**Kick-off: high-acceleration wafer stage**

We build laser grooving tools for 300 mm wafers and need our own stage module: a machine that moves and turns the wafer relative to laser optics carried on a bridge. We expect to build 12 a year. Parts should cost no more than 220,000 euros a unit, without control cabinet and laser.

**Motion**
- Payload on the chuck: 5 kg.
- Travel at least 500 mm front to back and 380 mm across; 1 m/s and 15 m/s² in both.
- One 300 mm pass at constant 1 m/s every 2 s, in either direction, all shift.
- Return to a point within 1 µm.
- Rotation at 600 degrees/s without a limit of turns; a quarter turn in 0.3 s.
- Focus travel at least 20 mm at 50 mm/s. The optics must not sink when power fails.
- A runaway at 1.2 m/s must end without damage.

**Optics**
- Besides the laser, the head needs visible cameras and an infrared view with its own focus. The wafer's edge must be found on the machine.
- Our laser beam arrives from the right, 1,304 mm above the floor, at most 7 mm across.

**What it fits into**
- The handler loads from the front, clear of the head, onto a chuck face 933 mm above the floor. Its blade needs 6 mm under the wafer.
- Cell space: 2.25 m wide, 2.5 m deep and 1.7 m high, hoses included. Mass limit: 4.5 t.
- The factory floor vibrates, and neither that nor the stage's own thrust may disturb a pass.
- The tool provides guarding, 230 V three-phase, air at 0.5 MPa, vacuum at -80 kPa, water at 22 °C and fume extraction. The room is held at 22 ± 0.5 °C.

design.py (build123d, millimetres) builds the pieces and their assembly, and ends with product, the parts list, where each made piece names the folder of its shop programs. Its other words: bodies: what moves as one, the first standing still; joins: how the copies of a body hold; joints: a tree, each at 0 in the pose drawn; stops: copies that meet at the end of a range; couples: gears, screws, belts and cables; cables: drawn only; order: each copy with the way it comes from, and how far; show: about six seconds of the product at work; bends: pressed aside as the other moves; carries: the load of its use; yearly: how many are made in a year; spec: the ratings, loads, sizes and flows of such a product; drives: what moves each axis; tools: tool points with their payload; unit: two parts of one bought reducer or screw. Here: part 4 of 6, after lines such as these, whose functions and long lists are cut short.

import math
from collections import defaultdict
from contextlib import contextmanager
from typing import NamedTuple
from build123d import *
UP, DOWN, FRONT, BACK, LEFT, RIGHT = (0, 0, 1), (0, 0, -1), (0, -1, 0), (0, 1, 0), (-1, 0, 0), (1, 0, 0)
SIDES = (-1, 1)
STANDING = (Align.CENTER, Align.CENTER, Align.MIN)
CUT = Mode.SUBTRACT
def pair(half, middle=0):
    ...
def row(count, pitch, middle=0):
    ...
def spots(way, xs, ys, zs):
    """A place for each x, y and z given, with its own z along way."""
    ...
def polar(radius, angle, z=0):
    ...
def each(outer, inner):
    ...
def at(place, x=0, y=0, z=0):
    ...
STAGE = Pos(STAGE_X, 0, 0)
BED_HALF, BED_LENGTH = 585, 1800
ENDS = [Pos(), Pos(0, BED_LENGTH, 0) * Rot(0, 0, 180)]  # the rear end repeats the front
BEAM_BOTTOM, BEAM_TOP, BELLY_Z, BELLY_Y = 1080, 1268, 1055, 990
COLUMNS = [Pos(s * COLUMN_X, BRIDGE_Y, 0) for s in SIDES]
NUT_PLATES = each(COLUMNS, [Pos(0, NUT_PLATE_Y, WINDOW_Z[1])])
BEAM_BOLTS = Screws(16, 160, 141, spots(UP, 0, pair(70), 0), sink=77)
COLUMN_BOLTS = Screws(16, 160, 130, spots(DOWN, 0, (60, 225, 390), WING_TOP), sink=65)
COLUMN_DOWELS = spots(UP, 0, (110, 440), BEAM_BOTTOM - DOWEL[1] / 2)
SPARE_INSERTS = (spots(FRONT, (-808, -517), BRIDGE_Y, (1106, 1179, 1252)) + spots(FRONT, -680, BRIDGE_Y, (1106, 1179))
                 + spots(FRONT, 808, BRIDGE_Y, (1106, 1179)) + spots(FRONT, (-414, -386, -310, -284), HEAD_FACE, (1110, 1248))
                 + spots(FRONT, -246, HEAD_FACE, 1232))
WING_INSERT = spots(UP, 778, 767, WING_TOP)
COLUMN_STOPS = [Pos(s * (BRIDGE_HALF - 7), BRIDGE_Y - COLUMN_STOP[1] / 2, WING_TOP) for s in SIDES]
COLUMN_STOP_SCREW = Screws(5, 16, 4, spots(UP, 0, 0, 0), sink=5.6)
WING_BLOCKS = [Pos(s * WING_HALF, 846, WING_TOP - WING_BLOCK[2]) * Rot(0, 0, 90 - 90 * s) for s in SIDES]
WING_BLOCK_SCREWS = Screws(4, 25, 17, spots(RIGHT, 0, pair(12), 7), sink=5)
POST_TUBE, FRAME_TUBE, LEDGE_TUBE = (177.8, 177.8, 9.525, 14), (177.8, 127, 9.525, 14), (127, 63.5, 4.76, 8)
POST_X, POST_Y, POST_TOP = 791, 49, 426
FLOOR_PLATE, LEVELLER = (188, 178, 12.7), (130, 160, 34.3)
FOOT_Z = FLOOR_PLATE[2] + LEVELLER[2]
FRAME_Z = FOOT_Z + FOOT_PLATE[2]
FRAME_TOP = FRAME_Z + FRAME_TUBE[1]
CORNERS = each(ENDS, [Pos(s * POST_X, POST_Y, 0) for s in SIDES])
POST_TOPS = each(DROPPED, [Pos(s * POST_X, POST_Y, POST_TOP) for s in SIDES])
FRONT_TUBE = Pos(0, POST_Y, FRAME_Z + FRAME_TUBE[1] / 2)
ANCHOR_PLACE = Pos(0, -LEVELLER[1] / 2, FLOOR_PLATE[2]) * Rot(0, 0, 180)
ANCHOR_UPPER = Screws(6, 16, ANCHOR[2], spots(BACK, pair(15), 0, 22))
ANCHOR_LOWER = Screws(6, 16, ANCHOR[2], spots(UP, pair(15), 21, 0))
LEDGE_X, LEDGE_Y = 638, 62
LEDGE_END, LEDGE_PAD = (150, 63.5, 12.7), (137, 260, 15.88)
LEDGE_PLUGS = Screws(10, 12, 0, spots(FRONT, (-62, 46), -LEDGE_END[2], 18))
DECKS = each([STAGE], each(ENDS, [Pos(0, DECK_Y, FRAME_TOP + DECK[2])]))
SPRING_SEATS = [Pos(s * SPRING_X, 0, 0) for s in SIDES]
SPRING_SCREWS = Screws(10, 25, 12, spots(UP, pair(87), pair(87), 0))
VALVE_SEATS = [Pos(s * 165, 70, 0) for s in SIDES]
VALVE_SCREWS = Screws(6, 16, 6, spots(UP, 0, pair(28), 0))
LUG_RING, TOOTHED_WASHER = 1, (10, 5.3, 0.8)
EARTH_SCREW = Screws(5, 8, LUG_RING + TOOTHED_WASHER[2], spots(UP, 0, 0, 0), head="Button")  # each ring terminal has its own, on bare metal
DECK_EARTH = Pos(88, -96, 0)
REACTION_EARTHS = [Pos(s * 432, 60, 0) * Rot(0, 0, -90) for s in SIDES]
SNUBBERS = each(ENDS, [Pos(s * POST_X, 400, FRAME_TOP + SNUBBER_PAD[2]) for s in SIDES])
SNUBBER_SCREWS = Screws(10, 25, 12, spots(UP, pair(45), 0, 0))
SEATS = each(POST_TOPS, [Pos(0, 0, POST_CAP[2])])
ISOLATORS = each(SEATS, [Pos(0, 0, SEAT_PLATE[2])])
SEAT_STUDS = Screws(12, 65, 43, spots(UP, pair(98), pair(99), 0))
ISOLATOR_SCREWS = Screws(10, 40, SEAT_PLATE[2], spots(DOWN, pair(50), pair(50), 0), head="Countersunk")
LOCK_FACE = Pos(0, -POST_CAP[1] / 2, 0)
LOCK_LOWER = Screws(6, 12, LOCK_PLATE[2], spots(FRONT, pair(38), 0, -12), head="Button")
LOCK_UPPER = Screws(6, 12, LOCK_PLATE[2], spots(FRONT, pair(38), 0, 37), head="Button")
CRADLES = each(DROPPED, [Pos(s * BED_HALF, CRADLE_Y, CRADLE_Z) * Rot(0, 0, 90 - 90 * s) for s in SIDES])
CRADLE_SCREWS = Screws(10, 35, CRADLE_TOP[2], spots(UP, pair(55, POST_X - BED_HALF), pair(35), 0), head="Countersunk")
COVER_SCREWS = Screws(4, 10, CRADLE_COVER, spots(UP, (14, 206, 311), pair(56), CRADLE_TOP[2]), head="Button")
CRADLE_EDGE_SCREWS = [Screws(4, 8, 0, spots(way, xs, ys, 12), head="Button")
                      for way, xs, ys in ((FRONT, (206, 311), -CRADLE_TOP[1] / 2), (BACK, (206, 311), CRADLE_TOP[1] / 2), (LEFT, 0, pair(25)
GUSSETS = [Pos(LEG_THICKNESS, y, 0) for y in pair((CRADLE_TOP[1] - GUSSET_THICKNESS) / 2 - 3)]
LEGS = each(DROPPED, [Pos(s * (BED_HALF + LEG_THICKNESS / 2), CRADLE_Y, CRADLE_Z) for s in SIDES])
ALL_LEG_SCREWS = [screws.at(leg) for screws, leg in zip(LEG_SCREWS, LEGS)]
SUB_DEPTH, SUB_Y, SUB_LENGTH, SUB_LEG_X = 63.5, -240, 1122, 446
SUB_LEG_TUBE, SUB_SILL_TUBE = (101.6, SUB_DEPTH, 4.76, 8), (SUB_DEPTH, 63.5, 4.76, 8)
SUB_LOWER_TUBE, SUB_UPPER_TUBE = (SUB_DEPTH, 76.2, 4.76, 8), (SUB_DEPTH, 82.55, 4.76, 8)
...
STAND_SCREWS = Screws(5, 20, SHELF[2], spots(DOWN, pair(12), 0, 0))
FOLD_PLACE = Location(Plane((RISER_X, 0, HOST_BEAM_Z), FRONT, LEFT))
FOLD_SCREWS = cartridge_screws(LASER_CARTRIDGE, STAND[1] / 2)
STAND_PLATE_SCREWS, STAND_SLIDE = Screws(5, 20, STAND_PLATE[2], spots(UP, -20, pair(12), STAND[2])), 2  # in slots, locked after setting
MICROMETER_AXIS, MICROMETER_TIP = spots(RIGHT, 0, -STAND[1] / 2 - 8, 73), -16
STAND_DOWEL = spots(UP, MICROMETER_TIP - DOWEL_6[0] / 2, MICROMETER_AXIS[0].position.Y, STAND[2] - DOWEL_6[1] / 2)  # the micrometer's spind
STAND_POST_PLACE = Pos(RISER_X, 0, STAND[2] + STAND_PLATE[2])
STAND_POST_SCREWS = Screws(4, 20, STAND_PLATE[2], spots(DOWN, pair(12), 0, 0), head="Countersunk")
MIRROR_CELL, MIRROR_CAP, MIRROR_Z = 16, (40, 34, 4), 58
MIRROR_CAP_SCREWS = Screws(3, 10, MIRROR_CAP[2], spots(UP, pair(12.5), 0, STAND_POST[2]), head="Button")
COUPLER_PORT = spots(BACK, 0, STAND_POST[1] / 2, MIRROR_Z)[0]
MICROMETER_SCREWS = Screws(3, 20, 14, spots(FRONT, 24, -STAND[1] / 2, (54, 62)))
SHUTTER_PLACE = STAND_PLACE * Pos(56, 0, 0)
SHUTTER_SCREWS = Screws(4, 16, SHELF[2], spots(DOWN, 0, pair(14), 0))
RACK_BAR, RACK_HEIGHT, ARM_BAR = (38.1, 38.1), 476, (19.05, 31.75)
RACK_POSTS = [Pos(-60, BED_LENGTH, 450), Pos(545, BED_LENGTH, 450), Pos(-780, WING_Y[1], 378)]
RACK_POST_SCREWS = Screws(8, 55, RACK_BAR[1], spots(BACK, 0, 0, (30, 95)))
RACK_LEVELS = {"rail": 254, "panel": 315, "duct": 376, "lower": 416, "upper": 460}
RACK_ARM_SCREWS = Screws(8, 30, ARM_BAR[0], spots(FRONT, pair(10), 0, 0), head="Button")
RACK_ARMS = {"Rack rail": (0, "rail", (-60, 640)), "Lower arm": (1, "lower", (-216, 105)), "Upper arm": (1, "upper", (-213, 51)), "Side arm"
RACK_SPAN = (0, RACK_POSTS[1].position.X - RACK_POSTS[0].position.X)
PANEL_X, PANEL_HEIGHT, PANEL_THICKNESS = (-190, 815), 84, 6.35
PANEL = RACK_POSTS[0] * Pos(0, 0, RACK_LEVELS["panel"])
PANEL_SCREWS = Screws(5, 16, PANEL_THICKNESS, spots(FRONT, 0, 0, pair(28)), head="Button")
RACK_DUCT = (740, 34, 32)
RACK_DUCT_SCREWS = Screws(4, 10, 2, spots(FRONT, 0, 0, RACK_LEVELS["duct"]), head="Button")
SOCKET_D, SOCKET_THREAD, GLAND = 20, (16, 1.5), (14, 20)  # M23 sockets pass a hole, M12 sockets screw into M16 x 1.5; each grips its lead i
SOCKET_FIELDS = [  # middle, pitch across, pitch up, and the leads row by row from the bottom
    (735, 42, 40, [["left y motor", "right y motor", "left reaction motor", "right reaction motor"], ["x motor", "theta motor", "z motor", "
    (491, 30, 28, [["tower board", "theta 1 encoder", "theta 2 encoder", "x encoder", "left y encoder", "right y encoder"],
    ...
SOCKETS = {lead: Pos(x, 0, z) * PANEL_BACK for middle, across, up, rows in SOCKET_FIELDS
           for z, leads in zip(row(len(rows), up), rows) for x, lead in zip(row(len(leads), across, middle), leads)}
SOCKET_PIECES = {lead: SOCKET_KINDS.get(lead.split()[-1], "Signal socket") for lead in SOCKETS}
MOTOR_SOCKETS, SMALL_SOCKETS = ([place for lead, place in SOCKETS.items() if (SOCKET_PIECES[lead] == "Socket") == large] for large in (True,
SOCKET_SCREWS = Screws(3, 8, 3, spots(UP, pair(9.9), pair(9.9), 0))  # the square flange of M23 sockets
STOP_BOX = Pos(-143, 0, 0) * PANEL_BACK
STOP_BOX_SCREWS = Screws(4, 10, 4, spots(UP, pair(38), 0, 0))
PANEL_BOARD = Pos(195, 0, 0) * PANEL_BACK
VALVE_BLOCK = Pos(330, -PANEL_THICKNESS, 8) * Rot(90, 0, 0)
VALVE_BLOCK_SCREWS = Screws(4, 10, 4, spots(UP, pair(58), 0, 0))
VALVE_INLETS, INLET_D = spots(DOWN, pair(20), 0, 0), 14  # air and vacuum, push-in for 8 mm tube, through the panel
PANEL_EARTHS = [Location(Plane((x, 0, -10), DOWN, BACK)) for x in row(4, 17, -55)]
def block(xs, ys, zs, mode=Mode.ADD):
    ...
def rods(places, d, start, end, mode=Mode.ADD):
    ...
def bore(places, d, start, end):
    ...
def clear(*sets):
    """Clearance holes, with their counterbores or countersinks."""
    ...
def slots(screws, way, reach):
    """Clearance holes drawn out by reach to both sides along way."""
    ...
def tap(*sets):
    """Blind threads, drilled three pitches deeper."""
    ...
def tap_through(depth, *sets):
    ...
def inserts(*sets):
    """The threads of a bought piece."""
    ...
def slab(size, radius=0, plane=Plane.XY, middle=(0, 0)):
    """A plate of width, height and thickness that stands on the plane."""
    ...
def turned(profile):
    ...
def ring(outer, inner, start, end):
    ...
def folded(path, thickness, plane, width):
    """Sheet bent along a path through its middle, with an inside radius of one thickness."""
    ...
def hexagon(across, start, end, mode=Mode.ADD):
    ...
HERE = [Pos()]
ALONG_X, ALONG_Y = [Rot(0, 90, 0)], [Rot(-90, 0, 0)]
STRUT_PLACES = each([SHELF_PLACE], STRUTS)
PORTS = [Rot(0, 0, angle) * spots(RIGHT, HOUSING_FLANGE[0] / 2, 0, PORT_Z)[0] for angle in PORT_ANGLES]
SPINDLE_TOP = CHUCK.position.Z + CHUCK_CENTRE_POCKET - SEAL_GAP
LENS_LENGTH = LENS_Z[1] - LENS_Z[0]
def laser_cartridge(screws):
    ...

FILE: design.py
def make_fume_box():
    length, width, height = FUME_BOX
    outlet = spots(LEFT, -length / 2, 0, MAIN_HOSE_PATH[0][2] - BEAM_TOP)
    with BuildPart() as box:
        slab(FUME_BOX, 10)
        slab((150, 112, FUME_BOX_SCREWS.grip), 6)
        rods(outlet, HOSE_SPIGOT, 0, 24)
        block(pair(length / 2 - 6), pair(width / 2 - 6), (4, height - 4), CUT)
        bore(outlet, MAIN_HOSE[2] - 6, -8, 24)
        inlets = spots(UP, pair(FUME_SHAFT_X), 0, 0)
        rods(inlets, FUME_PIPE[0] + 6, 0, FUME_PUSH)  # slip sockets for the pipes, which the beam holds
        bore(inlets, FUME_PIPE[0] + 0.6, 0, FUME_PUSH)
        rods(inlets, FUME_PIPE[0] + 2, 6, 9)  # a rubber lip seals each
        bore(inlets, FUME_PIPE[0], 6, 9)
        clear(FUME_BOX_SCREWS)
    return box.part


def make_fume_pipe():
    outside, wall = FUME_PIPE
    with BuildPart() as pipe:
        with BuildLine(Plane.YZ) as path:
            FilletPolyline((0, FUME_PUSH), (0, -FUME_PIPE_DROP), (-FUME_PIPE_REACH, -FUME_PIPE_DROP), radius=FUME_BEND)
        with BuildSketch(Plane.XY.offset(FUME_PUSH)):
            Circle(outside / 2)
            Circle(outside / 2 - wall, mode=CUT)
        sweep(path=path.line)
    return pipe.part


def make_hose_clip():
    across, (width, band) = MAIN_HOSE[0], HOSE_CLIP
    with BuildPart() as clip:
        ring(across + 2 * band, across - 0.2, -width / 2, width / 2)
        rods(spots(BACK, across / 2 + 5, 0, 0), 9.5, -12, 12)  # worm housing
    return clip.part


def make_hose_cap():
    radius = MAIN_HOSE[0] / 2 - 0.5
    with BuildPart() as cap:
        turned([(radius, -22), (radius + 4, -22), (radius + 12, 0), (radius + 8, 22), (16, 38), (0, 42), (0, 0), (radius, 0)])
    return cap.part


def make_conduit_holder():
    with BuildPart() as holder:
        slab((24, 72, CONDUIT_SCREWS.grip), 3)
        slab((24, 16, CONDUIT_HEIGHT))
        rods(spots(RIGHT, 0, 0, CONDUIT_HEIGHT), CONDUIT[0] + 8, -12, 12)
        bore(spots(RIGHT, 0, 0, CONDUIT_HEIGHT), CONDUIT[0], -12, 12)
        clear(CONDUIT_SCREWS)
    return holder.part


def duct(size, screws):
    length, width, height = size
    with BuildPart() as channel:
        slab(size)
        block(pair(length), pair(width / 2 - 2), (2, height), CUT)
        with Locations(*spots(UP, row(int(length // 20) - 1, 20), 0, 12)):
            Box(9, width, height - 18, align=STANDING, mode=CUT)
        clear(screws)
    return channel.part


def make_head_duct():
    return duct(HEAD_DUCT, HEAD_DUCT_SCREWS)


RACK_DUCT_PLACE = RACK_POSTS[0] * Pos(RACK_SPAN[1] / 2, 0, RACK_LEVELS["duct"]) * Rot(90, 0, 0)


def make_rack_duct():
    return duct(RACK_DUCT, RACK_DUCT_SCREWS.at(*RACK_POSTS[:2]).inside(RACK_DUCT_PLACE))


def make_hanger():
    with BuildPart() as hanger:
        folded(HANGER_PATH, HANGER_THICKNESS, Plane.YZ.offset(-HANGER_WIDTH / 2), HANGER_WIDTH)
        bore(spots(BACK, 0, 0, (-24, -44)), 8.5, -HANGER_THICKNESS, HANGER_THICKNESS)  # for cable ties
        clear(HANGER_SCREWS)
    return hanger.part


def make_aligner():
    with BuildPart() as camera:
        slab((78, 64, 82), 5, Plane.XY.offset(-82))
        slab((72, 30, ALIGNER_SCREWS.grip), 3, Plane.XY.offset(-ALIGNER_SCREWS.grip), (0, 40))
        slab((46, 46, 24), 6, Plane.XY.offset(-106), (-6, 0))
        rods(spots(FRONT, -10, -32, -54), 28, 0, 6)
        rods(spots(FRONT, 22, -32, -46), 16, 0, 10)
        clear(ALIGNER_SCREWS)
    return camera.part


def make_shelf():
    with BuildPart() as shelf:
        slab(SHELF, 3, Plane.XY.offset(-SHELF[2]), (0, -SHELF[1] / 2))
        tap_through(SHELF[2], ANGLE_SHELF_SCREWS.at(*STRUTS), STRUT_SHELF_SCREWS.at(*STRUTS))
        clear(STAND_SCREWS.at(STAND_PLACE), SHUTTER_SCREWS.at(SHUTTER_PLACE))
    return shelf.part


def make_shelf_angle():
    with BuildPart() as angle:
        folded(ANGLE_PATH, STRUT_THICKNESS, Plane.YZ.offset(-STRUT_WIDTH / 2), STRUT_WIDTH)
        clear(ANGLE_WALL_SCREWS, ANGLE_SHELF_SCREWS, STRUT_WALL_SCREWS, STRUT_SHELF_SCREWS)
    return angle.part


def make_shelf_strut():
    with BuildPart() as strut:
        folded(STRUT_PATH, STRUT_THICKNESS, Plane.YZ.offset(-STRUT_WIDTH / 2), STRUT_WIDTH)
        clear(STRUT_WALL_SCREWS, STRUT_SHELF_SCREWS)
    return strut.part


def make_mirror_stand():
    with BuildPart() as stand:
        slab(STAND)
        bore([FOLD_PLACE * ALONG_X[0]], LASER_CARTRIDGE[0], -STAND[1] / 2, LASER_CARTRIDGE[0] / 2 + 3)
        bore(spots(RIGHT, RISER_X, 0, HOST_BEAM_Z) + spots(UP, RISER_X, 0, HOST_BEAM_Z), LIGHT_WAY, 0, STAND[2])
        tap(STAND_SCREWS, STAND_PLATE_SCREWS, MICROMETER_SCREWS, FOLD_SCREWS.at(FOLD_PLACE))
    return stand.part


def make_fold_mirror():
    return laser_cartridge(FOLD_SCREWS)


def make_stand_plate():
    with BuildPart() as plate:
        slab(STAND_PLATE, 3, Plane.XY.offset(STAND[2]), (-14, -6))
        slots(STAND_PLATE_SCREWS, RIGHT, STAND_SLIDE)
        bore([STAND_POST_PLACE], LIGHT_WAY, -STAND_PLATE[2], 0)
        bore(STAND_DOWEL, DOWEL_6[0] - DOWEL_FIT, 0, DOWEL_6[1] + STAND_PLATE[2])
        clear(STAND_POST_SCREWS.at(STAND_POST_PLACE))
    return plate.part


def make_mirror_post():
    with BuildPart() as upright:
        slab(STAND_POST)
        bore(HERE, LIGHT_WAY, 0, STAND_POST[2])
        bore(HERE, MIRROR_CELL + 1, MIRROR_Z - 12, STAND_POST[2])
        bore([COUPLER_PORT], FINE_PORT[0], -STAND_POST[1] / 2, 0)
        tap(STAND_POST_SCREWS, MIRROR_CAP_SCREWS)
    return upright.part


def make_steering_mirror():  # the cell hangs under its cap on a spring hinge; two fine screws tip and tilt it
    top = STAND_POST[2]
    with BuildPart() as cell:
        rods(HERE, MIRROR_CELL, MIRROR_Z - MIRROR_CELL / 2 - 1, top)
        split(bisect_by=Plane((0, 0, MIRROR_Z), RIGHT, (0, -1, 1)))
        slab(MIRROR_CAP, 2, Plane.XY.offset(top), (3, 0))
        rods(spots(UP, 5, 0, top) + spots(UP, 0, 6, top), 4, 0, MIRROR_CAP[2] + 2)
        clear(MIRROR_CAP_SCREWS)
    return cell.part


def make_micrometer():
    face, axis = -STAND[1] / 2, MICROMETER_AXIS
    with BuildPart() as head:
        block((17, 31), (face - MICROMETER_SCREWS.grip, face), (49, 79))
        rods(axis, 8, MICROMETER_TIP, 30)
        rods(axis, 13, -12, 6)
        rods(axis, 12, 31, 70)
        clear(MICROMETER_SCREWS)
    return head.part


def make_shutter():
    with BuildPart() as shutter:
        slab((24, 50, 66), 3)
        block((0, 22), pair(18), (8, 62))
        beam = spots(RIGHT, 0, 0, HOST_BEAM_Z)
        rods(beam, 16, -24.5, 0)  # covers the beam as far as the stand
        bore(beam, LIGHT_WAY, -24.5, 22)
        inserts(SHUTTER_SCREWS)
    return shutter.part


# ================================================================ Cable rack
def make_rack_post():
    with BuildPart() as upright:
        block(pair(RACK_BAR[0] / 2), (0, RACK_BAR[1]), (0, RACK_HEIGHT))
        clear(RACK_POST_SCREWS)
        tap(RACK_ARM_SCREWS.at(*(Pos(0, 0, RACK_LEVELS[level]) for level in ("rail", "lower", "upper"))), PANEL_SCREWS.at(Pos(0, 0, RACK_LEVELS["panel"])), RACK_DUCT_SCREWS)
    return upright.part


def arm_screws(name):
    return RACK_ARM_SCREWS.at(*(Pos(x, 0, 0) for x in RACK_SPAN if x < RACK_ARMS[name][2][1]))


def rack_arm(name):
    with BuildPart() as arm:
        block(RACK_ARMS[name][2], (-ARM_BAR[0], 0), pair(ARM_BAR[1] / 2))
        clear(arm_screws(name))
    return arm.part


def make_rack_rail():
    return rack_arm("Rack rail")


def make_lower_arm():
    return rack_arm("Lower arm")


def make_upper_arm():
    return rack_arm("Upper arm")


def make_side_arm():
    return rack_arm("Side arm")


def make_panel():
    with BuildPart() as panel:
        slab((PANEL_X[1] - PANEL_X[0], PANEL_HEIGHT, PANEL_THICKNESS), 4, Plane.XZ, (sum(PANEL_X) / 2, 0))
        clear(PANEL_SCREWS.at(*(Pos(x, 0, 0) for x in RACK_SPAN)))
        bore(MOTOR_SOCKETS, SOCKET_D + 0.5, -PANEL_THICKNESS, 0)
        bore(SMALL_SOCKETS, SOCKET_THREAD[0], -PANEL_THICKNESS, 0)
        bore(each([VALVE_BLOCK], VALVE_INLETS), INLET_D + 1, 0, PANEL_THICKNESS)
        tap_through(PANEL_THICKNESS, SOCKET_SCREWS.at(*MOTOR_SOCKETS), STOP_BOX_SCREWS.at(STOP_BOX), SPACER_STUDS.at(PANEL_BOARD), VALVE_BLOCK_SCREWS.at(VALVE_BLOCK),
                    EARTH_SCREW.at(*PANEL_EARTHS))
    return panel.part


def make_socket():
    with BuildPart() as socket:
        slab((26, 26, SOCKET_SCREWS.grip), 2)
        rods(HERE, SOCKET_D, -GLAND[1], 8)
        rods(HERE, 22, 8, 20)
        bore(HERE, 18, 9, 20)
        block(pair(1.5), (7, 10), (8, 20))  # key
        clear(SOCKET_SCREWS)
    return socket.part


def make_small_socket(key=None):
    """An M12 socket with its key at an angle that only its own kind of plug fits; without a key, a water coupling."""
    with BuildPart() as socket:
        hexagon(20, 0, 3)
        rods(HERE, SOCKET_THREAD[0], -8, 0)
        rods(HERE, GLAND[0], -GLAND[1], 15)
        bore(HERE, 11, 6, 15)
        if key is None:
            bore(HERE, 4, -GLAND[1], 6)
        else:
            rods(spots(UP, *polar(5, key)), 2, 6, 15)
    return socket.part


def make_stop_button():
    with BuildPart() as button:
        slab((88, 30, STOP_BOX_SCREWS.grip), 4)
        slab((62, 62, 50), 6)
        turned([(0, 50), (11, 50), (11, 62), (20, 64), (20, 70), (14, 75), (0, 76)])
        clear(STOP_BOX_SCREWS)
    return button.part


def make_valve_block():
    with BuildPart() as valves:
        slab((128, 30, VALVE_BLOCK_SCREWS.grip), 2)
        slab((104, 30, 16))
        with Locations(*spots(UP, row(5, 20), 0, 16)):
            Box(18, 28, 18, align=STANDING)
        rods(VALVE_INLETS, INLET_D, 0, 22)
        bore(VALVE_INLETS, 8, 6, 22)
        clear(VALVE_BLOCK_SCREWS)
    return valves.part


# ================================================================ Where each copy stands, what it moves with, and when it goes in
# Screws on the moving links, the buffers and the reaction frame are set with a low-outgassing thread locker.
PLACES, BODIES, JOINS, ORDER, FASTENERS = defaultdict(list), defaultdict(list), [], [], {}
BENCH = [ORDER]
EARTH_BONDS = list(zip(each([PANEL], PANEL_EARTHS), [EARTH_BARS[0] * BAR_EARTH, DECKS[1] * DECK_EARTH, EARTH_BARS[1] * BAR_EARTH]))
LIFTS = [f"lift pin {k}" for k, _ in enumerate(LIFT_PINS, 1)]


def enter(piece, place, body):
    PLACES[piece].append(place)
    name = f"{piece}-{len(PLACES[piece])}"
    BODIES[body].append(name)
    return name


def turned_way(place, way):
    return [round(v, 5) for v in (Location(Vector(), place.orientation) * Pos(way)).position]


def step(names, way, travel):
    BENCH[-1].append({"put": names, "from": list(way), "travel": travel})
    return names


def put(piece, places, way=UP, body="base", travel=100, own=False):
    """Puts the copies in one by one; with own, way is in the piece's own axes."""
    places = places if isinstance(places, list) else [places]
    return [step([enter(piece, place, body)], turned_way(place, way) if own else way, travel)[0] for place in places]


def put_unit(parts, way, travel=100):
    """Puts the fixed and the moving part of a bought unit in together."""
    return step([enter(*part) for part in parts], way, travel)


def put_all(piece, places, body, travel):
    """Puts small parts in along their own z, all that point the same way in one step."""
    ways = defaultdict(list)
    for place in places:
        ways[tuple(turned_way(place, UP))].append(enter(piece, place, body))
    return [name for way, names in ways.items() for name in step(names, way, travel)]


def drive(screws, body="base"):
    piece = f"{screws.head} screw M{screws.m}x{screws.length}"
    FASTENERS[piece] = (screws.head, screws.m, screws.length)
    return put_all(piece, each(screws.spots, [Pos(0, 0, screws.grip)]), body, screws.length + screws.sink + 2)


def fix(piece, places, screws, way=UP, body="base", travel=100, own=False):
    places = places if isinstance(places, list) else [places]
    names = put(piece, places, way, body, travel, own)
    drive(screws.at(*places), body)
    return names


def join(how, names, others):
    """Joins each copy to the one other copy, or to its own among as many."""
    JOINS.extend([name, other, how] for name, other in zip(names, others * len(names) if len(others) == 1 else others))


@contextmanager
def group(name, way=UP, travel=300):
    BENCH.append([])
    yield
    ORDER.append({"group": name, "steps": BENCH.pop()})
    step([f"@{name}"], way, travel)


def wind(piece, place, how, body="base"):
    name = enter(piece, place, body)
    BENCH[-1].append({"put": [name], "in_place": how})
    return [name]


def build_frame():
    """MIG welded with fillets all round, then painted."""
    middle = FRONT_TUBE.position.Z
    with group("frame"):
        feet = put("Foot plate", each(ENDS, [Pos(s * POST_X, POST_Y, FOOT_Z) * Rot(0, 0, 90 + 90 * s) for s in SIDES]))
        posts = put("Front post", each(CORNERS[:2], [Pos(0, 0, FRAME_Z)])) + put("Rear post", each(CORNERS[2:], [Pos(0, 0, FRAME_Z)]))
        join("weld", posts, feet)
        front, rear = put("Front tube", FRONT_TUBE, travel=400), put("Cross tube", ENDS[1] * FRONT_TUBE, travel=400)
        join("weld", posts[:2], front)
        join("weld", posts[2:], rear)
        sides = put("Side tube", [Pos(s * POST_X, BED_LENGTH / 2, middle) for s in SIDES], travel=400)
        join("weld", sides, posts[:2])
        join("weld", sides, posts[:1:-1])
        join("weld", sides, put("Cross tube", Pos(0, BED_LENGTH / 2, middle), travel=200))
        join("weld", put("Snubber pad", SNUBBERS), sides + sides[::-1])
        ledges = put("Ledge", [Pos(s * LEDGE_X, BED_LENGTH / 2, FRAME_TOP + LEDGE_TUBE[1] / 2) for s in SIDES])
        join("weld", ledges, front)
        join("weld", ledges, rear)
        ends = [Pos(LEDGE_X, LEDGE_Y, FRAME_TOP), Pos(-LEDGE_X, LEDGE_Y - LEDGE_END[2], FRAME_TOP) * Rot(0, 0, 180)]
        join("weld", put("Ledge end", ends), ledges[::-1])
        join("weld", put("Ledge pad", [Pos(s * (LEDGE_X - 5), 170, FRAME_TOP + LEDGE_TUBE[1]) for s in SIDES]), ledges)
        join("weld", put("Deck", DECKS), front + rear)
        join("weld", put("Post cap", POST_TOPS), posts)
        join("weld", put("Lock bar", each(POST_TOPS, [LOCK_FACE]), FRONT, own=True), posts)
        drive(LEDGE_PLUGS.at(ends[0]))
        drive(LEDGE_PLUGS.at(ends[1] * Pos(0, -LEDGE_END[2], 2 * LEDGE_PLUGS.spots[0].position.Z) * Rot(180, 0, 0)))
        put("Leveller", each(CORNERS, [Pos(0, 0, FLOOR_PLATE[2])]), DOWN)
        anchors = each(CORNERS, [ANCHOR_PLACE])
        fix("Anchor", anchors, ANCHOR_UPPER, BACK, own=True)
        put("Floor plate", CORNERS, DOWN)
        drive(ANCHOR_LOWER.at(*anchors))
    fix("Air spring", each(DECKS, SPRING_SEATS), SPRING_SCREWS)
    fix("Levelling valve", each(DECKS, VALVE_SEATS)[:3], VALVE_SCREWS)
    fix("Snubber", SNUBBERS, SNUBBER_SCREWS)
    put_earth(each(DECKS[:1], REACTION_EARTHS), "base")
    for k, (seat, isolator) in enumerate(zip(SEATS, ISOLATORS), 1):
        put_all("Stud", each(SEAT_STUDS.at(seat).spots, [Pos(0, 0, SEAT_STUDS.grip)]), "base", 40)
        with group(f"isolator {k}"):
            put("Isolator", isolator)
            put("Seat plate", seat, DOWN)
            drive(ISOLATOR_SCREWS.at(isolator))
        for piece, height in (("Washer", 0), ("Nut M12", 2.5)):
            for stud in SEAT_STUDS.at(isolator * Pos(0, 0, height)).spots:
                aside = math.copysign(60, stud.position.Y - isolator.position.Y)
                ORDER.append({"put": [enter(piece, stud, "base")], "path": [[0, 0, 22], [0, aside, 0]]})
    locks = each(POST_TOPS, [LOCK_FACE])
    fix("Lock plate", locks, LOCK_LOWER, FRONT, own=True)
    drive(LOCK_UPPER.at(*locks))

def build_bed():
    with group("bed", travel=500):
        join("glue", put("Bed", Pos()), put_all("Insert", WING_INSERT, "base", 25))
        for k, (cradle, leg) in enumerate(zip(CRADLES, LEGS)):
            with group(f"cradle {k + 1}", turned_way(cradle, RIGHT), 100):
                upright, top = put(("Cradle leg", "Rear cradle leg")[k // 2], leg), put("Cradle top", cradle)
                gussets = put("Cradle gusset", each([cradle], GUSSETS), DOWN)
                join("weld", upright + gussets, top)
                join("weld", gussets, upright)
                for screws in CRADLE_EDGE_SCREWS[:3 if k < 2 else 2]:  # at the rear the inner edge lies against the bed
                    drive(screws.at(cradle))
            drive(ALL_LEG_SCREWS[k])
        fix("Wing block", WING_BLOCKS, WING_BLOCK_SCREWS)
        fix("Column stop", COLUMN_STOPS, COLUMN_STOP_SCREW)
        for piece, place in zip(("Left column", "Right column"), COLUMNS):
            stone = fix(piece, place, COLUMN_BOLTS)
            join("glue", put_all("Dowel 10", each([place], COLUMN_DOWELS), "base", 30), stone)
        for side, piece in zip(SIDES, ("Left bed plate", "Right bed plate")):
            fix(piece, STAGE, BED_PLATE_SCREWS[side], FRONT)
            fix("Geophone", STAGE * GEOPHONES[side], GEOPHONE_SCREWS, FRONT)
            actuator = STAGE * REACTIONS[side]
            put("Shim ring", actuator, FRONT)
            with group(f"reaction magnet {side:+}", FRONT):
                put("Reaction flange", actuator * Pos(0, 0, SHIM_RING[2]))
                fix("Reaction magnet", actuator * MAGNET_PLACE, MAGNET_SCREWS, FRONT)
                put_earth([actuator * MAGNET_PLACE * MAGNET_EARTH], "base")
            drive(FLANGE_SCREWS.at(actuator))
    drive(CRADLE_SCREWS.at(*CRADLES))
    fix("Cradle cover", CRADLES, COVER_SCREWS)


def build_reaction_frame():
    for k, tie in enumerate(TIES, 1):
        with group(f"tie {k}", FRONT):
            join("weld", put("Tie plate", tie), put("Tongue", tie * TONGUE_PLACE, FRONT))  # bevelled and welded through
        drive(TIE_SCREWS.at(tie))
    with group("reaction frame", FRONT):
        stands = [SUB * Pos(s * SUB_LEG_X, 0, 0) for s in SIDES]
        legs = put("Sub leg", each(stands, [Pos(0, 0, SUB_BOTTOM + SUB_SHOE)]))
        join("weld", put("Sub shoe", each(stands, [Pos(0, 0, SUB_BOTTOM)]), DOWN), legs)
        join("weld", legs, put("Sub sill", SUB * Pos(0, 0, SUB_BOTTOM + 2 + SUB_SILL_TUBE[1] / 2), FRONT))
        lower = put("Sub lower beam", SUB * Pos(0, 0, SUB_LEG_TOP + SUB_LOWER_TUBE[1] / 2))
        upper = put("Sub upper beam", SUB * Pos(0, 0, SUB_LEG_TOP + SUB_LOWER_TUBE[1] + SUB_UPPER_TUBE[1] / 2))
        join("weld", legs + upper, lower)
        ends = put("Sub end", [SUB * Pos(s * (SUB_LENGTH + SUB_END) / 2, 0, SUB_LEG_TOP) for s in SIDES], travel=200)
        join("weld", ends, lower)
        join("weld", ends, upper)
        pads = [STAGE * REACTIONS[s] * PAD_PLACE for s in SIDES]
        plates = put("Reaction pad", pads, BACK)
        join("weld", plates, lower)
        join("weld", plates, upper)
        lugs = put("Lug", each(TIES, [TONGUE_PLACE]), BACK)
        ribs = put("Lug rib", [tie * TONGUE_PLACE * Pos(s * (LUG[0] + LUG_RIB[2]) / 2, LUG_END, -LUG[2]) for s, tie in zip(SIDES, TIES)], BACK)
        join("weld", lugs + ribs, legs * 2)
        join("weld", ribs, lugs)
        put("Reaction coil", pads, BACK)
        put_all("Wide washer", each(VOICE_SCREWS.at(*pads).spots, [Pos(0, 0, VOICE_FLANGE[1])]), "base", 10)
        drive(VOICE_SCREWS.at(*pads))
        put("Foot nut", each(stands, [Pos(0, 0, SUB_BOTTOM - 12)]), DOWN)
        put("Foot", stands, DOWN)
    for side, tie in zip(SIDES, TIES):
        screws = drive(TONGUE_SCREWS.at(tie * TONGUE_PLACE))
        ORDER[-1] = {"put": screws, "path": [[0, 0, TONGUE_SCREWS.length + 2], [-side * 200, 0, 0], [0, 0, 400]]}  # from above, then under the actuator


def put_manifold(name, body):
    place = MANIFOLDS[name][0]
    fix(f"{name} manifold", place, MANIFOLD_SCREWS[name], UP, body)
    for ports in FITTINGS[name]:
        put_all("Tube fitting", ports.at(place).spots, body, 8)


def put_loop_end(end, body):
    fix("Loop plug", end * PLUG_BEHIND, LOOP_PLUG_SCREWS, UP, body, 30)
    fix("Loop clamp", end, CLAMP_SCREWS, UP, body, 30)


def put_earth(places, body):
    put_all("Earth lug", places, body, 6)
    put_all("Toothed washer", each(places, [Pos(0, 0, LUG_RING)]), body, 6)
    drive(EARTH_SCREW.at(*places), body)


def put_board(place, body):
    put_all("Spacer", SPACER_STUDS.at(place).spots, body, 10)
    put("Sensor board", place * Pos(0, 0, SPACER), UP, body, 40, own=True)
    drive(BOARD_SCREWS.at(place), body)


def put_dowels(places, body, holder):
    """A round pin and a diamond pin, pressed in."""
    first, second = places
    turn = Plane(second.position, (second.position - first.position).normalized(), Plane(second).z_dir)
    join("press", put_all("Dowel 6", [first], body, 20) + put_all("Diamond pin", [Location(turn)], body, 20), holder)


def build_y_axis():
    fix("Magnet track", Y_TRACKS, TRACK_SCREWS)
    fix("Earth bar", EARTH_BARS, EARTH_BAR_SCREWS)
    put_earth(each(EARTH_BARS, [BAR_EARTH]), "base")
    fix("Y rail", Y_RAILS, Y_RAIL_SCREWS)
    for block_place in Y_BLOCKS:
        ahead = block_place.position.Y < CROSS_Y
        put("Y block", block_place, FRONT if ahead else BACK, "y", 350 if ahead else 640)
    for scale_place in Y_SCALES:
        base = fix("Scale base", scale_place, SCALE_BASE_SCREWS)
        join("glue", put("Scale tape", scale_place), base)
        fix("Tape clamp", each([scale_place], TAPE_CLAMPS), TAPE_SCREWS)
    put("Y coil", Y_COILS, FRONT, "y", 1100)
    for side, coil_place in zip(SIDES, Y_COILS):
        put_all("Tube fitting", Y_COIL_PORTS[side].at(coil_place).spots, "y", 8)
    put("Coil spacer", each(Y_COILS, [COIL_SEAT]), UP, "y")
    put("Riser", Y_BLOCKS[4:], UP, "y")
    fix("Y limit switch", Y_SWITCHES, Y_SWITCH_SCREWS)
    fix("Y tray", Y_TRAY_PLACE, Y_TRAY_SCREWS)
    put_loop_end(Y_FIXED_END, "base")
    with group("cross beam", travel=500):
        beam = put("Cross beam", CROSS, UP, "y")
        join("press", put("Dowel 6", each([CROSS], SQUARING_DOWELS), DOWN, "y", 20), beam)
        for side, piece in zip(SIDES, ("Left encoder arm", "Right encoder arm")):
            fix(piece, ARM_PLACE, ARM_SCREWS[side], DOWN, "y")
            put("Head shim", ARM_PLACE * Y_HEADS[side], DOWN, "y")
            fix("Y read head", ARM_PLACE * Y_HEADS[side], Y_HEAD_SCREWS, DOWN, "y")
            put("Encoder plug", ARM_PLACE * Y_HEADS[side] * Y_HEAD_SOCKET, FRONT, "y")
        fix("Y dog", Y_DOGS, Y_DOG_SCREWS, DOWN, "y")
        fix("Lead cleat", LEAD_CLEATS, LEAD_CLEAT_SCREWS, FRONT, "y")
        fix("Lead clip", LEAD_CLIPS, LEAD_CLIP_SCREW, FRONT, "y")
        fix("X scale", X_SCALE_PLACE, X_SCALE_SCREWS, FRONT, "y")
        fix("Switch rail", SWITCH_RAIL_PLACE, SWITCH_RAIL_SCREWS, FRONT, "y")
        fix("X limit switch", each([SWITCH_RAIL_PLACE], X_SWITCHES), X_SWITCH_SCREWS, FRONT, "y")
    drive(Y_INNER_SCREWS.at(*Y_BLOCKS[:4]), "y")
    drive(Y_OUTER_SCREWS.at(*Y_BLOCKS[4:]), "y")
    drive(Y_COIL_SCREWS.at(*each(Y_COILS, [COIL_SEAT])), "y")
    for k, place in enumerate(Y_BUFFERS, 1):
        with group(f"buffer bracket {k}"):
            put("Buffer base", place)
            fix("Buffer wall", place, BUFFER_WALL_SCREWS)
            fix("Buffer rest", place, BUFFER_REST_SCREWS)
        drive(BUFFER_SCREWS.at(place))
        axis = place * Pos(0, 0, BUFFER_Z) * ALONG_Y[0]
        put("Y buffer", axis, DOWN, travel=140, own=True)
        put("Buffer nut M36", axis * Pos(0, 0, BUFFER_WALL[1]), UP, travel=110, own=True)


def build_x_axis():
    fix("X rail", X_RAILS, X_RAIL_SCREWS, UP, "y")
    for saddle in SADDLES:
        for way, seat in zip((LEFT, RIGHT), SADDLE_BLOCKS):
            put("X block", saddle * seat, way, "x", 420)
    fix("Magnet track", X_TRACKS, TRACK_SCREWS, UP, "y")
    with group("x coil", LEFT, 800):
        put("X coil", X_COIL, UP, "x")
        put_all("Tube fitting", X_COIL_PORTS.at(X_COIL).spots, "x", 8)
        fix("Coil plate", X_COIL * COIL_PLATE_PLACE, X_COIL_SCREWS, FRONT, "x")
    saddles = put("Saddle", SADDLES, UP, "x")
    drive(X_BLOCK_SCREWS.at(*each(SADDLES, SADDLE_BLOCKS)), "x")
    put_dowels(each(SADDLES[:1], TABLE_DOWELS), "x", saddles[:1])
    with group("flag", FRONT):
        put("Flag", FLAG_PLACE, UP, "x")
        fix("X read head", FLAG_PLACE * X_HEAD_PLACE, X_HEAD_SCREWS, BACK, "x")
    drive(FLAG_SCREWS.at(FLAG_PLACE), "x")
    fix("X buffer bracket", X_BUFFERS, X_BRACKET_SCREWS, UP, "y")
    for place in X_BUFFERS:
        axis = place * Pos(0, 0, X_BUFFER_Z) * ALONG_X[0]
        put("X buffer", axis, UP, "y", 80, own=True)
        put("Buffer nut M20", axis * Pos(0, 0, -10), DOWN, "y", 50, own=True)
        put("Buffer nut M20", axis * Pos(0, 0, X_BRACKET_WALL), UP, "y", 80, own=True)
    with group("x tray"):
        put("X tray", X_TRAY_PLACE, UP, "y")
        put_manifold("Beam", "y")
    drive(X_TRAY_SCREWS.at(X_TRAY_PLACE), "y")
    put_loop_end(X_FIXED_END, "y")
    put("Tower", TOWER, UP, "y")
    with group("tower deck"):
        put("Tower deck", TOWER_DECK_PLACE, UP, "y")
        put_manifold("Tower", "y")
    drive(TOWER_SCREWS.at(TOWER), "y")
    put_loop_end(Y_MOVING_END, "y")
    put_earth([TOWER_EARTH], "y")
    put_board(TOWER_BOARD, "y")
    with group("table"):
        put("Table", THETA, UP, "x")
        put_manifold("Table", "x")
        mast = fix("Mast", MAST_PLACE, MAST_SCREWS, BACK, "x")
        join("press", put("Mast grommet", MAST_PLACE, BACK, "x", 30), mast)
        put_earth([MAST_PLACE * MAST_EARTH], "x")
        fix("Mast deck", MAST_PLACE, MAST_DECK_SCREWS, UP, "x")
        put_loop_end(MAST_PLACE * X_MOVING_END, "x")
    drive(TABLE_SCREWS.at(*SADDLES), "x")
    drive(COIL_PLATE_SCREWS.at(X_COIL * COIL_PLATE_PLACE), "x")


def build_theta_axis():
    put_unit([("Union body", THETA, "x"), ("Union spindle", THETA, "theta")], UP)
    drive(UNION_SCREWS.at(THETA), "x")
    put_dowels(each([THETA], HOUSING_DOWELS), "x", ["Table-1"])
    with group("theta housing"):
        housing = put("Theta housing", THETA, UP, "x")
        join("glue", housing, put("Theta stator", THETA, DOWN, "x"))
        join("press", put("Port grommet", THETA * PORTS[0], UP, "x", 30, own=True), housing)
    drive(HOUSING_SCREWS.at(THETA), "x")
    with group("theta spindle"):
        join("glue", put("Theta shaft", THETA, UP, "theta"), put("Theta rotor", THETA, DOWN, "theta"))
        put_unit([("Bearing outer ring", THETA, "x"), ("Bearing inner ring", THETA, "theta")], UP)
        with group("theta hub"):
            put("Theta hub", THETA, UP, "theta")
            fix("Encoder ring", THETA, ENCODER_SCREWS, UP, "theta")
        drive(INNER_RING_SCREWS.at(THETA), "theta")
    drive(OUTER_RING_SCREWS.at(THETA), "x")
    fix("Spindle collar", THETA * COLLAR_PLACE, COLLAR_SCREWS, UP, "theta")
    drive(COLLAR_GRIP.at(THETA * COLLAR_PLACE), "theta")
    fix("Theta read head", each([THETA], THETA_HEADS), THETA_HEAD_SCREWS, UP, "x")
    posts = each([THETA], GUARD_POSTS)
    fix("Guard foot", posts, GUARD_FOOT_SCREWS, UP, "x")
    with group("guard"):
        put("Guard", THETA, UP, "x")
        fix("Guard post", posts, GUARD_UPPER, FRONT, "x", own=True)
    drive(GUARD_LOWER.at(*posts), "x")
    carrier = fix("Chuck carrier", THETA, CARRIER_SCREWS, UP, "theta")
    put_dowels(each([THETA], CHUCK_DOWELS), "theta", carrier)
    put_all("Tube barb", SPINDLE_PORTS.at(THETA).spots, "theta", 5)
    for place, body in zip(each([THETA], LIFT_PINS), LIFTS):
        with group(body):
            _, pin = put_unit([("Lift cylinder", place, "theta"), ("Lift pin", place, body)], UP, 30)
            join("press", put("Lift cup", place, UP, body, 20), [pin])
            put_all("Tube barb", LIFT_PORT.at(place).spots, "theta", 5)
        drive(LIFT_SCREWS.at(place), "theta")
    put_all("Chuck shim", CHUCK_SCREWS.at(THETA * CHUCK).spots, "theta", 10)
    put("Vacuum seal", THETA * Pos(0, 0, SPINDLE_TOP + (SEAL_GAP - SEAL_GROOVE[1]) / 2), UP, "theta")
    with group("chuck"):  # the plates are bonded in proud of the rim; then plates and rim are ground and lapped as one face, flat within 0.005
        chuck = put("Chuck", THETA * CHUCK, UP, "theta")
        join("glue", put("Porous disc", THETA * CHUCK, UP, "theta") + put("Porous ring", THETA * CHUCK, UP, "theta"), chuck)
    drive(CHUCK_SCREWS.at(THETA * CHUCK), "theta")


def build_bridge():
    for side, place in zip(SIDES, NUT_PLATES):
        put("Nut plate", place, (-side, 0, 0))
    with group("bridge beam", travel=330):
        beam, pipes = put("Bridge beam", Pos()), put("Fume pipe", FUME_PIPES, DOWN, travel=320)
        join("glue", pipes, beam)
    drive(BEAM_BOLTS.at(*NUT_PLATES))
    join("glue", put_all("Insert", SPARE_INSERTS, "base", 25), beam)
    put("Tray bar", HOSE_TRAY)
    put("Hose tray", HOSE_TRAY * Pos(0, 0, TRAY_BAR[1]))
    drive(HOSE_TRAY_SCREWS.at(HOSE_TRAY))
    box = fix("Fume box", FUME_BOX_PLACE, FUME_BOX_SCREWS)
    fix("Head duct", HEAD_DUCT_PLACE, HEAD_DUCT_SCREWS)
    holders = fix("Conduit holder", CONDUIT_HOLDERS, CONDUIT_SCREWS)
    fix("Hanger", HANGERS, HANGER_SCREWS, DOWN, travel=30)
    fix("Aligner", ALIGNER_PLACE, ALIGNER_SCREWS, FRONT)
    fix("Shelf angle", STRUT_PLACES, ANGLE_WALL_SCREWS, FRONT)
    with group("shelf", FRONT):
        put("Shelf", SHELF_PLACE)
        stand = SHELF_PLACE * STAND_PLACE
        fix("Mirror stand", stand, STAND_SCREWS)
        fix("Fold mirror", stand * FOLD_PLACE, FOLD_SCREWS, BACK)
        with group("mirror post"):
            plate, upright = put("Stand plate", stand), stand * STAND_POST_PLACE
            join("press", put("Dowel 6", each([stand], STAND_DOWEL), DOWN, travel=20), plate)
            fix("Mirror post", upright, STAND_POST_SCREWS)
            fix("Steering mirror", upright, MIRROR_CAP_SCREWS)
            put("Collimator", upright * COUPLER_PORT, BACK)
        drive(STAND_PLATE_SCREWS.at(stand))
        fix("Micrometer", stand, MICROMETER_SCREWS, FRONT)
        fix("Shutter", SHELF_PLACE * SHUTTER_PLACE, SHUTTER_SCREWS, RIGHT)
    drive(ANGLE_SHELF_SCREWS.at(*STRUT_PLACES))
    fix("Shelf strut", STRUT_PLACES, STRUT_WALL_SCREWS, FRONT)
    drive(STRUT_SHELF_SCREWS.at(*STRUT_PLACES))
    hose = wind("Main hose", Pos(), "wound")
    join("press", hose, box)
    join("clamp", wind("Hose clip", Location(Plane(Vector(MAIN_HOSE_PATH[0]) - Vector(12, 0, 0), UP, LEFT)), "opened"), hose)
    last, end = (Vector(p) for p in MAIN_HOSE_PATH[-2:])
    join("press", put("Hose cap", Location(Plane(end, z_dir=end - last)), own=True), hose)
    join("clamp", wind("Conduit", Pos(), "threaded") + wind("Spare conduit", Pos(), "threaded"), holders)


def build_slide(k, body, side):
    slide, screw_body = Z_SLIDES[k], f"{body} screw"
    base = fix("Z base", slide, Z_BASE_SCREWS, FRONT)
    fix("Z rail", each([slide], Z_RAILS), Z_RAIL_SCREWS, FRONT)
    for n, place in enumerate(each([slide], Z_BLOCKS)):
        put("Z block", place, UP if n % 2 else DOWN, body, 100)
    join("press", put_all("Dowel 6", each([slide * Z_STOP_PLACE], Z_STOP_DOWEL), "base", 20), base)
    stop = fix("Z stop", slide * Z_STOP_PLACE, Z_STOP_SCREWS, FRONT)
    join("glue", put("Bumper", slide * Z_STOP_PLACE * Pos(0, -BUMPER[1] / 2, 0), travel=20), stop)
    fix("Z limit switch", slide * Z_SWITCHES[side], Z_SWITCH_SCREWS, (side, 0, 0))
    with group(f"{body} ball screw", FRONT):
        screw, _ = put_unit([("Ball screw", slide * SUPPORT_PLACE, screw_body), ("Ball nut", slide * NUT_PLACE, body)], UP)
        carrier = fix("Nut block", slide * NUT_PLACE, NUT_SCREWS, UP, body, 120)
        join("glue", put("Bumper", each([slide * NUT_PLACE], NUT_BUMPERS), UP, body), carrier)
        put_unit([("Support housing", slide * SUPPORT_PLACE, "base"), ("Support bearing", slide * SUPPORT_PLACE, screw_body)], UP)
        coupling = put("Coupling", slide * COUPLING_PLACE, UP, screw_body)
    drive(SUPPORT_SCREWS.at(slide * SUPPORT_PLACE))
    put_dowels(each([slide * SEAT_PLACE], SEAT_DOWELS), "base", base)
    fix("Motor seat", slide * SEAT_PLACE, SEAT_SCREWS)
    servo = slide * SEAT_PLACE * SERVO_PLACE
    _, rotor = put_unit([("Servo case", servo, "base"), ("Servo rotor", servo, screw_body)], UP)
    drive(SERVO_SCREWS.at(servo))
    join("clamp", [screw, rotor], coupling)

def close_slide(k, body, tube, *fittings):
    """The lens tube gets its fittings on the bench, where they have room to turn; it is turned square in the seat before the cap is tight."""
    drive(Z_BLOCK_SCREWS.at(*each([Z_SLIDES[k]], Z_BLOCKS)), body)
    drive(NUT_BLOCK_SCREWS.at(Z_SLIDES[k] * NUT_PLACE), body)
    fix("Lens seat", CLAMP_PLACES[k], LENS_SEAT_SCREWS, FRONT, body)
    foot = OPTICS[k] * Pos(0, 0, LENS_Z[0])
    with group(f"{body} lens", FRONT, 100):
        put(tube, foot, UP, body)
        for piece, place, way in fittings:
            put(piece, foot * place, way, body)
    fix("Lens cap", CLAMP_PLACES[k], LENS_CAP_SCREWS, FRONT, body)
    return OPTICS[k] * Pos(0, 0, LENS_Z[1])


def build_head():
    build_slide(0, "z", -1)
    put("Motor hood", Z_SLIDES[0] * SEAT_PLACE, travel=130)
    for screws in HOOD_SCREWS:
        drive(screws.at(Z_SLIDES[0] * SEAT_PLACE))
    build_slide(1, "z2", 1)
    drive(Z_BASE_PLUGS.at(Z_SLIDES[1]))
    with group("side plate", FRONT):
        put("Side plate", Z_SLIDES[1], UP, "z2")
        fix("Z dog", Z_SLIDES[1] * Z_DOGS[1], Z_DOG_SCREWS, BACK, "z2")
    mount = Pos(0, 0, LENS_LENGTH)
    top = close_slide(1, "z2", "Review tube", ("Objective", Pos(), DOWN), ("Illuminator", mount, UP), ("Review camera", mount * Pos(0, 0, 86), UP))
    fix("Grid plate", Z_SLIDES[1], GRID_SCREWS, FRONT, "z2")
    ORDER.append({"put": [enter("Fibre plug", top * Pos(36, -20, 0), "z2")], "path": [[0, 0, 8], [80, 0, 0]]})
    join("press", ["Fibre plug-1"], ["Illuminator-1"])  # pushed in and locked by the illuminator's own set screw
    with group("process head", FRONT):
        put("Main plate", Z_SLIDES[0], UP, "z")
        drive(MAIN_PLATE_PLUGS.at(Z_SLIDES[0]), "z")
        fix("Z dog", Z_SLIDES[0] * Z_DOGS[-1], Z_DOG_SCREWS, BACK, "z")
        fix("Mirror box", MIRROR_BOX, MIRROR_BOX_SCREWS, FRONT, "z")
        fix("Dichroic", MIRROR_BOX * DICHROIC_PLACE, DICHROIC_SCREWS, LEFT, "z")
        fix("Mirror cartridge", MIRROR_BOX * CARTRIDGE_PLACE, CARTRIDGE_SCREWS, RIGHT, "z")
        put("Collimator", MIRROR_BOX * LASER_PORT, BACK, "z")
        fix("Filter cover", MIRROR_BOX * FILTER_PLACE, FILTER_SCREWS, FRONT, "z")
        fix("Side block", MIRROR_BOX * SIDE_AXIS, SIDE_BLOCK_SCREWS, UP, "z")
        with group("nozzle", DOWN):
            body = put("Nozzle block", MIRROR_BOX, UP, "z")
            join("glue", put("Focus lens", MIRROR_BOX * Pos(0, 0, -FOCUS_LENS[1] - 0.2), UP, "z"), body)
            put("Nozzle", MIRROR_BOX * Pos(0, 0, -NOZZLE_BLOCK[2]), DOWN, "z")
            put_all("Tube fitting", NOZZLE_AIR.at(MIRROR_BOX).spots, "z", 8)
            cheeks = fix("Cheek", each([MIRROR_BOX], CHEEKS), CHEEK_SCREWS, RIGHT, "z", own=True)
        drive(NOZZLE_SCREWS.at(MIRROR_BOX), "z")
    top = close_slide(0, "z", "Main tube", ("Tube adapter", Pos(), DOWN), ("Head lamp", LAMP_PORT, LEFT), ("Main camera", mount, UP))
    join("press", put("Camera plug", top, UP, "z"), ["Main camera-1"])  # plugged in and locked by its own two screws
    side_foot = MIRROR_BOX * SIDE_AXIS * Pos(0, 0, SIDE_BLOCK[2])
    with group("side camera"):
        put("Side lens", side_foot, UP, "z")
        put("Side camera", side_foot * Pos(0, 0, SIDE_TUBE_LENGTH), UP, "z")
    ORDER[-1] = {"put": ["@side camera"], "path": [[0, 0, SIDE_SPIGOT[1] + 1], [0, -120, 0]]}
    drive(SIDE_GRIP.at(MIRROR_BOX * SIDE_AXIS), "z")
    fix("Height sensor", Z_SLIDES[0] * HEIGHT_SENSOR_PLACE, HEIGHT_SENSOR_SCREWS, FRONT, "z")
    fix("Regulator", Z_SLIDES[0] * REGULATOR_PLACE, REGULATOR_SCREWS, FRONT, "z")
    for cheek, place in zip(cheeks, each([MIRROR_BOX * Pos(0, 0, FUME_Z)], FUME_HOSES)):
        hose = wind("Fume hose", place, "threaded", "z")  # its far cuff is stretched 1.4 over the pipe, and its bow takes up the stroke
        join("press", hose, [cheek])


def build_rack():
    def put_arms(*posts):
        put("Rack post", [RACK_POSTS[k] for k in posts])
        for piece, (k, level, _) in RACK_ARMS.items():
            if k in posts:
                fix(piece, RACK_POSTS[k] * Pos(0, 0, RACK_LEVELS[level]), arm_screws(piece), FRONT)

    with group("rack", BACK):
        put_arms(0, 1)
        put("Rack duct", RACK_DUCT_PLACE, FRONT)
        drive(RACK_DUCT_SCREWS.at(*RACK_POSTS[:2]))
        put("Panel", PANEL, FRONT)
        drive(PANEL_SCREWS.at(*each([PANEL], [Pos(x, 0, 0) for x in RACK_SPAN])))
        for lead, place in SOCKETS.items():
            put(SOCKET_PIECES[lead], PANEL * place, BACK, travel=40)
        drive(SOCKET_SCREWS.at(*each([PANEL], MOTOR_SOCKETS)))
        fix("Stop button", PANEL * STOP_BOX, STOP_BOX_SCREWS, BACK)
        fix("Valve block", PANEL * VALVE_BLOCK, VALVE_BLOCK_SCREWS, FRONT)
        put_board(PANEL * PANEL_BOARD, "base")
    with group("side rack", LEFT):
        put_arms(2)
    drive(RACK_POST_SCREWS.at(*RACK_POSTS))
    put_earth([*each([PANEL], PANEL_EARTHS), DECKS[1] * DECK_EARTH], "base")


build_frame()
build_bed()
build_y_axis()
build_x_axis()
build_theta_axis()
build_rack()
build_bridge()
build_head()
build_reaction_frame()


# ================================================================ Cables and tubes
CABLES = []
POWER, TUBE, POD_WHITE, SIGNAL, SLEEVE = "#17181b rubber", "#e9ebf0 plastic", "#e2e4ee plastic", "#dedcc8 plastic", "#86a8e0 plastic"
EARTH, FIBRE = "green and yellow plastic", "#17181b plastic"
BEND = 6  # radius in diameters, where there is room


def lay(d, finish, through):
    CABLES.append({"d": d, "finish": finish, "through": [[body, [round(v, 2) for v in point], [round(v, 4) for v in way]] for body, point, way in through]})


def rounded(radius, *stretches):
    """Points and directions along corners that are rounded. Each stretch is a body and the corners that move with it."""
    bodies, corners = zip(*((body, Vector(point)) for body, *points in stretches for point in points))
    legs = [b - a for a, b in zip(corners, corners[1:])]
    ways = [leg.normalized() for leg in legs]
    slopes = [0, *(math.tan(math.radians(a.get_angle(b)) / 2) for a, b in zip(ways, ways[1:])), 0]
    room = [0.99 * leg.length / max(a + b, 1e-6) for leg, a, b in zip(legs, slopes, slopes[1:])]
    through = [(bodies[0], corners[0], ways[0])]
    for k in range(1, len(legs)):
        setback = slopes[k] * min(radius, room[k - 1], room[k])
        for point, way in ((corners[k] - ways[k - 1] * setback, ways[k - 1]), (corners[k] + ways[k] * setback, ways[k])):
            if (point - through[-1][1]).length > 2:
                through.append((bodies[k], point, way))
    return through[:len(through) - ((corners[-1] - through[-1][1]).length < 2)] + [(bodies[-1], corners[-1], ways[-1])]


def cable(d, finish, *stretches, radius=None):
    lay(d, finish, rounded(radius or BEND * d, *stretches))


def socket_end(lead):
    """The last corner and the end of a lead, which enters its socket from the front; upper and further sockets turn further out."""
    tier, column = next((tier, leads[::-1].index(lead)) for *_, rows in SOCKET_FIELDS for tier, leads in enumerate(rows) if lead in leads)
    return [at(PANEL * SOCKETS[lead], z=-depth) for depth in (60 + 24 * tier + 6 * column, GLAND[1])]


def side_entry(x, corner, end):
    """The way of a lead that comes back along x at its socket's height."""
    return [(x, corner.Y - (0 if x - corner.X > 100 else 70), corner.Z), corner, end]


def board_end(board, n):
    """The plug of input n on a sensor board; 0 is its supply."""
    return at(board, BOARD_PLUGS[n][0], BOARD_PLUGS[n][1], SPACER + BOARD[2])


def fitting(name, side, k, out=14):
    return at(MANIFOLDS[name][0] * FITTINGS[name][side > 0].spots[k], z=out)


def lay_loops():
    """Each loop is two flat cables of eight pods, one inside the other, that roll between their clamps."""
    for across, inward in ((across, LOOP_GRIP * (layer + 0.5) / LAYERS) for across in row(PODS, POD) for layer in range(LAYERS)):
        for fixed, moving, still, carried, middle in ((Y_FIXED_END, Y_MOVING_END, "base", "y", Y_LOOP_Y), (X_FIXED_END, MAST_PLACE * X_MOVING_END, "y", "x", X_LOOP_X)):
            low, high = at(fixed, across, 30, inward), at(moving, across, 30, LOOP_GRIP - inward)
            way, radius = Vector(turned_way(fixed, FRONT)), (high.Z - low.Z) / 2
            centre = low + way * (Vector(middle, middle, 0) - low).dot(way) + Vector(UP) * radius
            bow = [(carried, centre + way * s * radius - Vector(UP) * c * radius, way * c + Vector(UP) * s) for c, s, _ in (polar(1, angle) for angle in range(0, 181, 45))]
            lay(POD - 0.2, POD_WHITE, [(still, low, way), (still, low + way * 42, way), *bow, (carried, high, -way)])


def lay_table():
    top, window = THETA.position.Z, at(MAST_PLACE, z=MAST_WINDOW_Z)

    def drop(n, x, z=0):
        """From bay n of the mast's plug, down and forward through the window."""
        plug = at(MAST_PLACE * X_MOVING_END * PLUG_BEHIND, 36 - 10 * n, x - at(MAST_PLACE * X_MOVING_END * PLUG_BEHIND).X)
        return plug, (x, plug.Y, window.Z + z)

    port = [at(THETA * PORTS[0], z=depth) for depth in (32, -56, -74)]
    cable(7, POWER, ("x", *drop(6, -94, -3), (-95, window.Y - 8, window.Z - 3), *port[:2], port[2] + Vector(0, 0, MOTOR_Z[0] - PORT_Z)))
    rear, front = each([THETA], THETA_HEADS)
    cable(4, POWER, ("x", *drop(7, -92, 8), (-92, window.Y - 6, window.Z + 8), at(rear, 22, -58, -52), at(rear, 22, -42, 14), at(rear, 4, -18, 14)))
    cable(4, POWER, ("x", *drop(7, -86, 3), (-86, window.Y - 22, window.Z + 3), *(at(THETA, *polar(126, angle, 26)) for angle in (75, 45, 15)),
                     at(front, 8, 52, -52), at(front, 18, 42, 14), at(front, 4, 18, 14)))
    reader = at(FLAG_PLACE * X_HEAD_PLACE, X_HEAD[0] / 2, 14, 4)
    cable(4, POWER, ("x", reader, reader + Vector(20, 0, 0), reader + Vector(20, 0, 56), at(THETA, 30, -206, 10), at(THETA, 30, -180, 10), at(THETA, -80, -178, 4),
                     at(THETA, -164, -100, 3), at(THETA, -166, 130, 3), at(THETA, -46, 160, 20), (-101, window.Y + 20, window.Z - 4), *drop(5, -98, -4)[::-1]))
    coil_end = at(X_COIL, X_COIL_LENGTH / 2, *COIL_LEAD)
    cable(8, POWER, ("x", coil_end, coil_end + Vector(30, 0, 0), coil_end + Vector(30, 0, 52), at(THETA, 196, 10, 2), at(THETA, 196, 160, 24), at(THETA, -6, 160, 32),
                     *drop(4, -65, 10)[::-1]))
    for side, port, n, x in zip(SIDES, X_COIL_PORTS.at(X_COIL).spots, (3, 5), (-91, -63)):  # cooling water, in at one end and out at the other
        tip = at(port, z=14)
        cable(6, TUBE, ("x", tip, tip + Vector(side * 19, 0, 0), tip + Vector(side * 19, 0, 56), at(THETA, side * 206, 10, -6), at(THETA, side * 206, 168, 14),
                        (x, window.Y - 25, window.Z + 1), *drop(n, x, 1)[::-1]))
    for k in range(len(FITTINGS["Table"][0].spots)):  # vacuum, lift pins, purge
        inlet, outlet, lane = fitting("Table", 1, k), fitting("Table", -1, k), top + 16 - 6.2 * k
        reach = inlet + Vector(56 - 6 * k, 0, 0)
        cable(6, TUBE, ("x", inlet, reach, (reach.X, inlet.Y + 56, lane), (at(THETA, 166).X, inlet.Y + 110, lane), (at(THETA, 166).X, window.Y - 24, lane),
                        (-70 - 7 * k, window.Y - 24, lane + 4 + 3 * k), *drop(k, -70 - 7 * k, -10)[::-1]))
        aside, up, _ = polar(3.5, 90 - 120 * k)
        way_in = [at(THETA * Rot(0, 0, PORT_ANGLES[1]), r, aside, PORT_Z + up) for r in (147, 70)]
        inside = ([polar(UNION_D / 2, PORT_ANGLES[1], PORT_Z)], [polar(r, LIFT_AIR_ANGLE, PORT_Z) for r in (44, UNION_D / 2)], [])[k]
        cable(6, SLEEVE if k == 0 else TUBE, ("x", outlet, outlet - Vector(32 - aside, 0, 0), *way_in, *(at(THETA, *p) for p in inside)))
    for outlet, inlet in zip(SPINDLE_PORTS.at(THETA).spots, LIFT_PORT.at(*each([THETA], LIFT_PINS)).spots):  # of one length, so the pins rise together
        cable(3, TUBE, ("theta", at(outlet, z=BARB_LENGTH), at(outlet, z=26), at(inlet, z=24), at(inlet, z=BARB_LENGTH)))
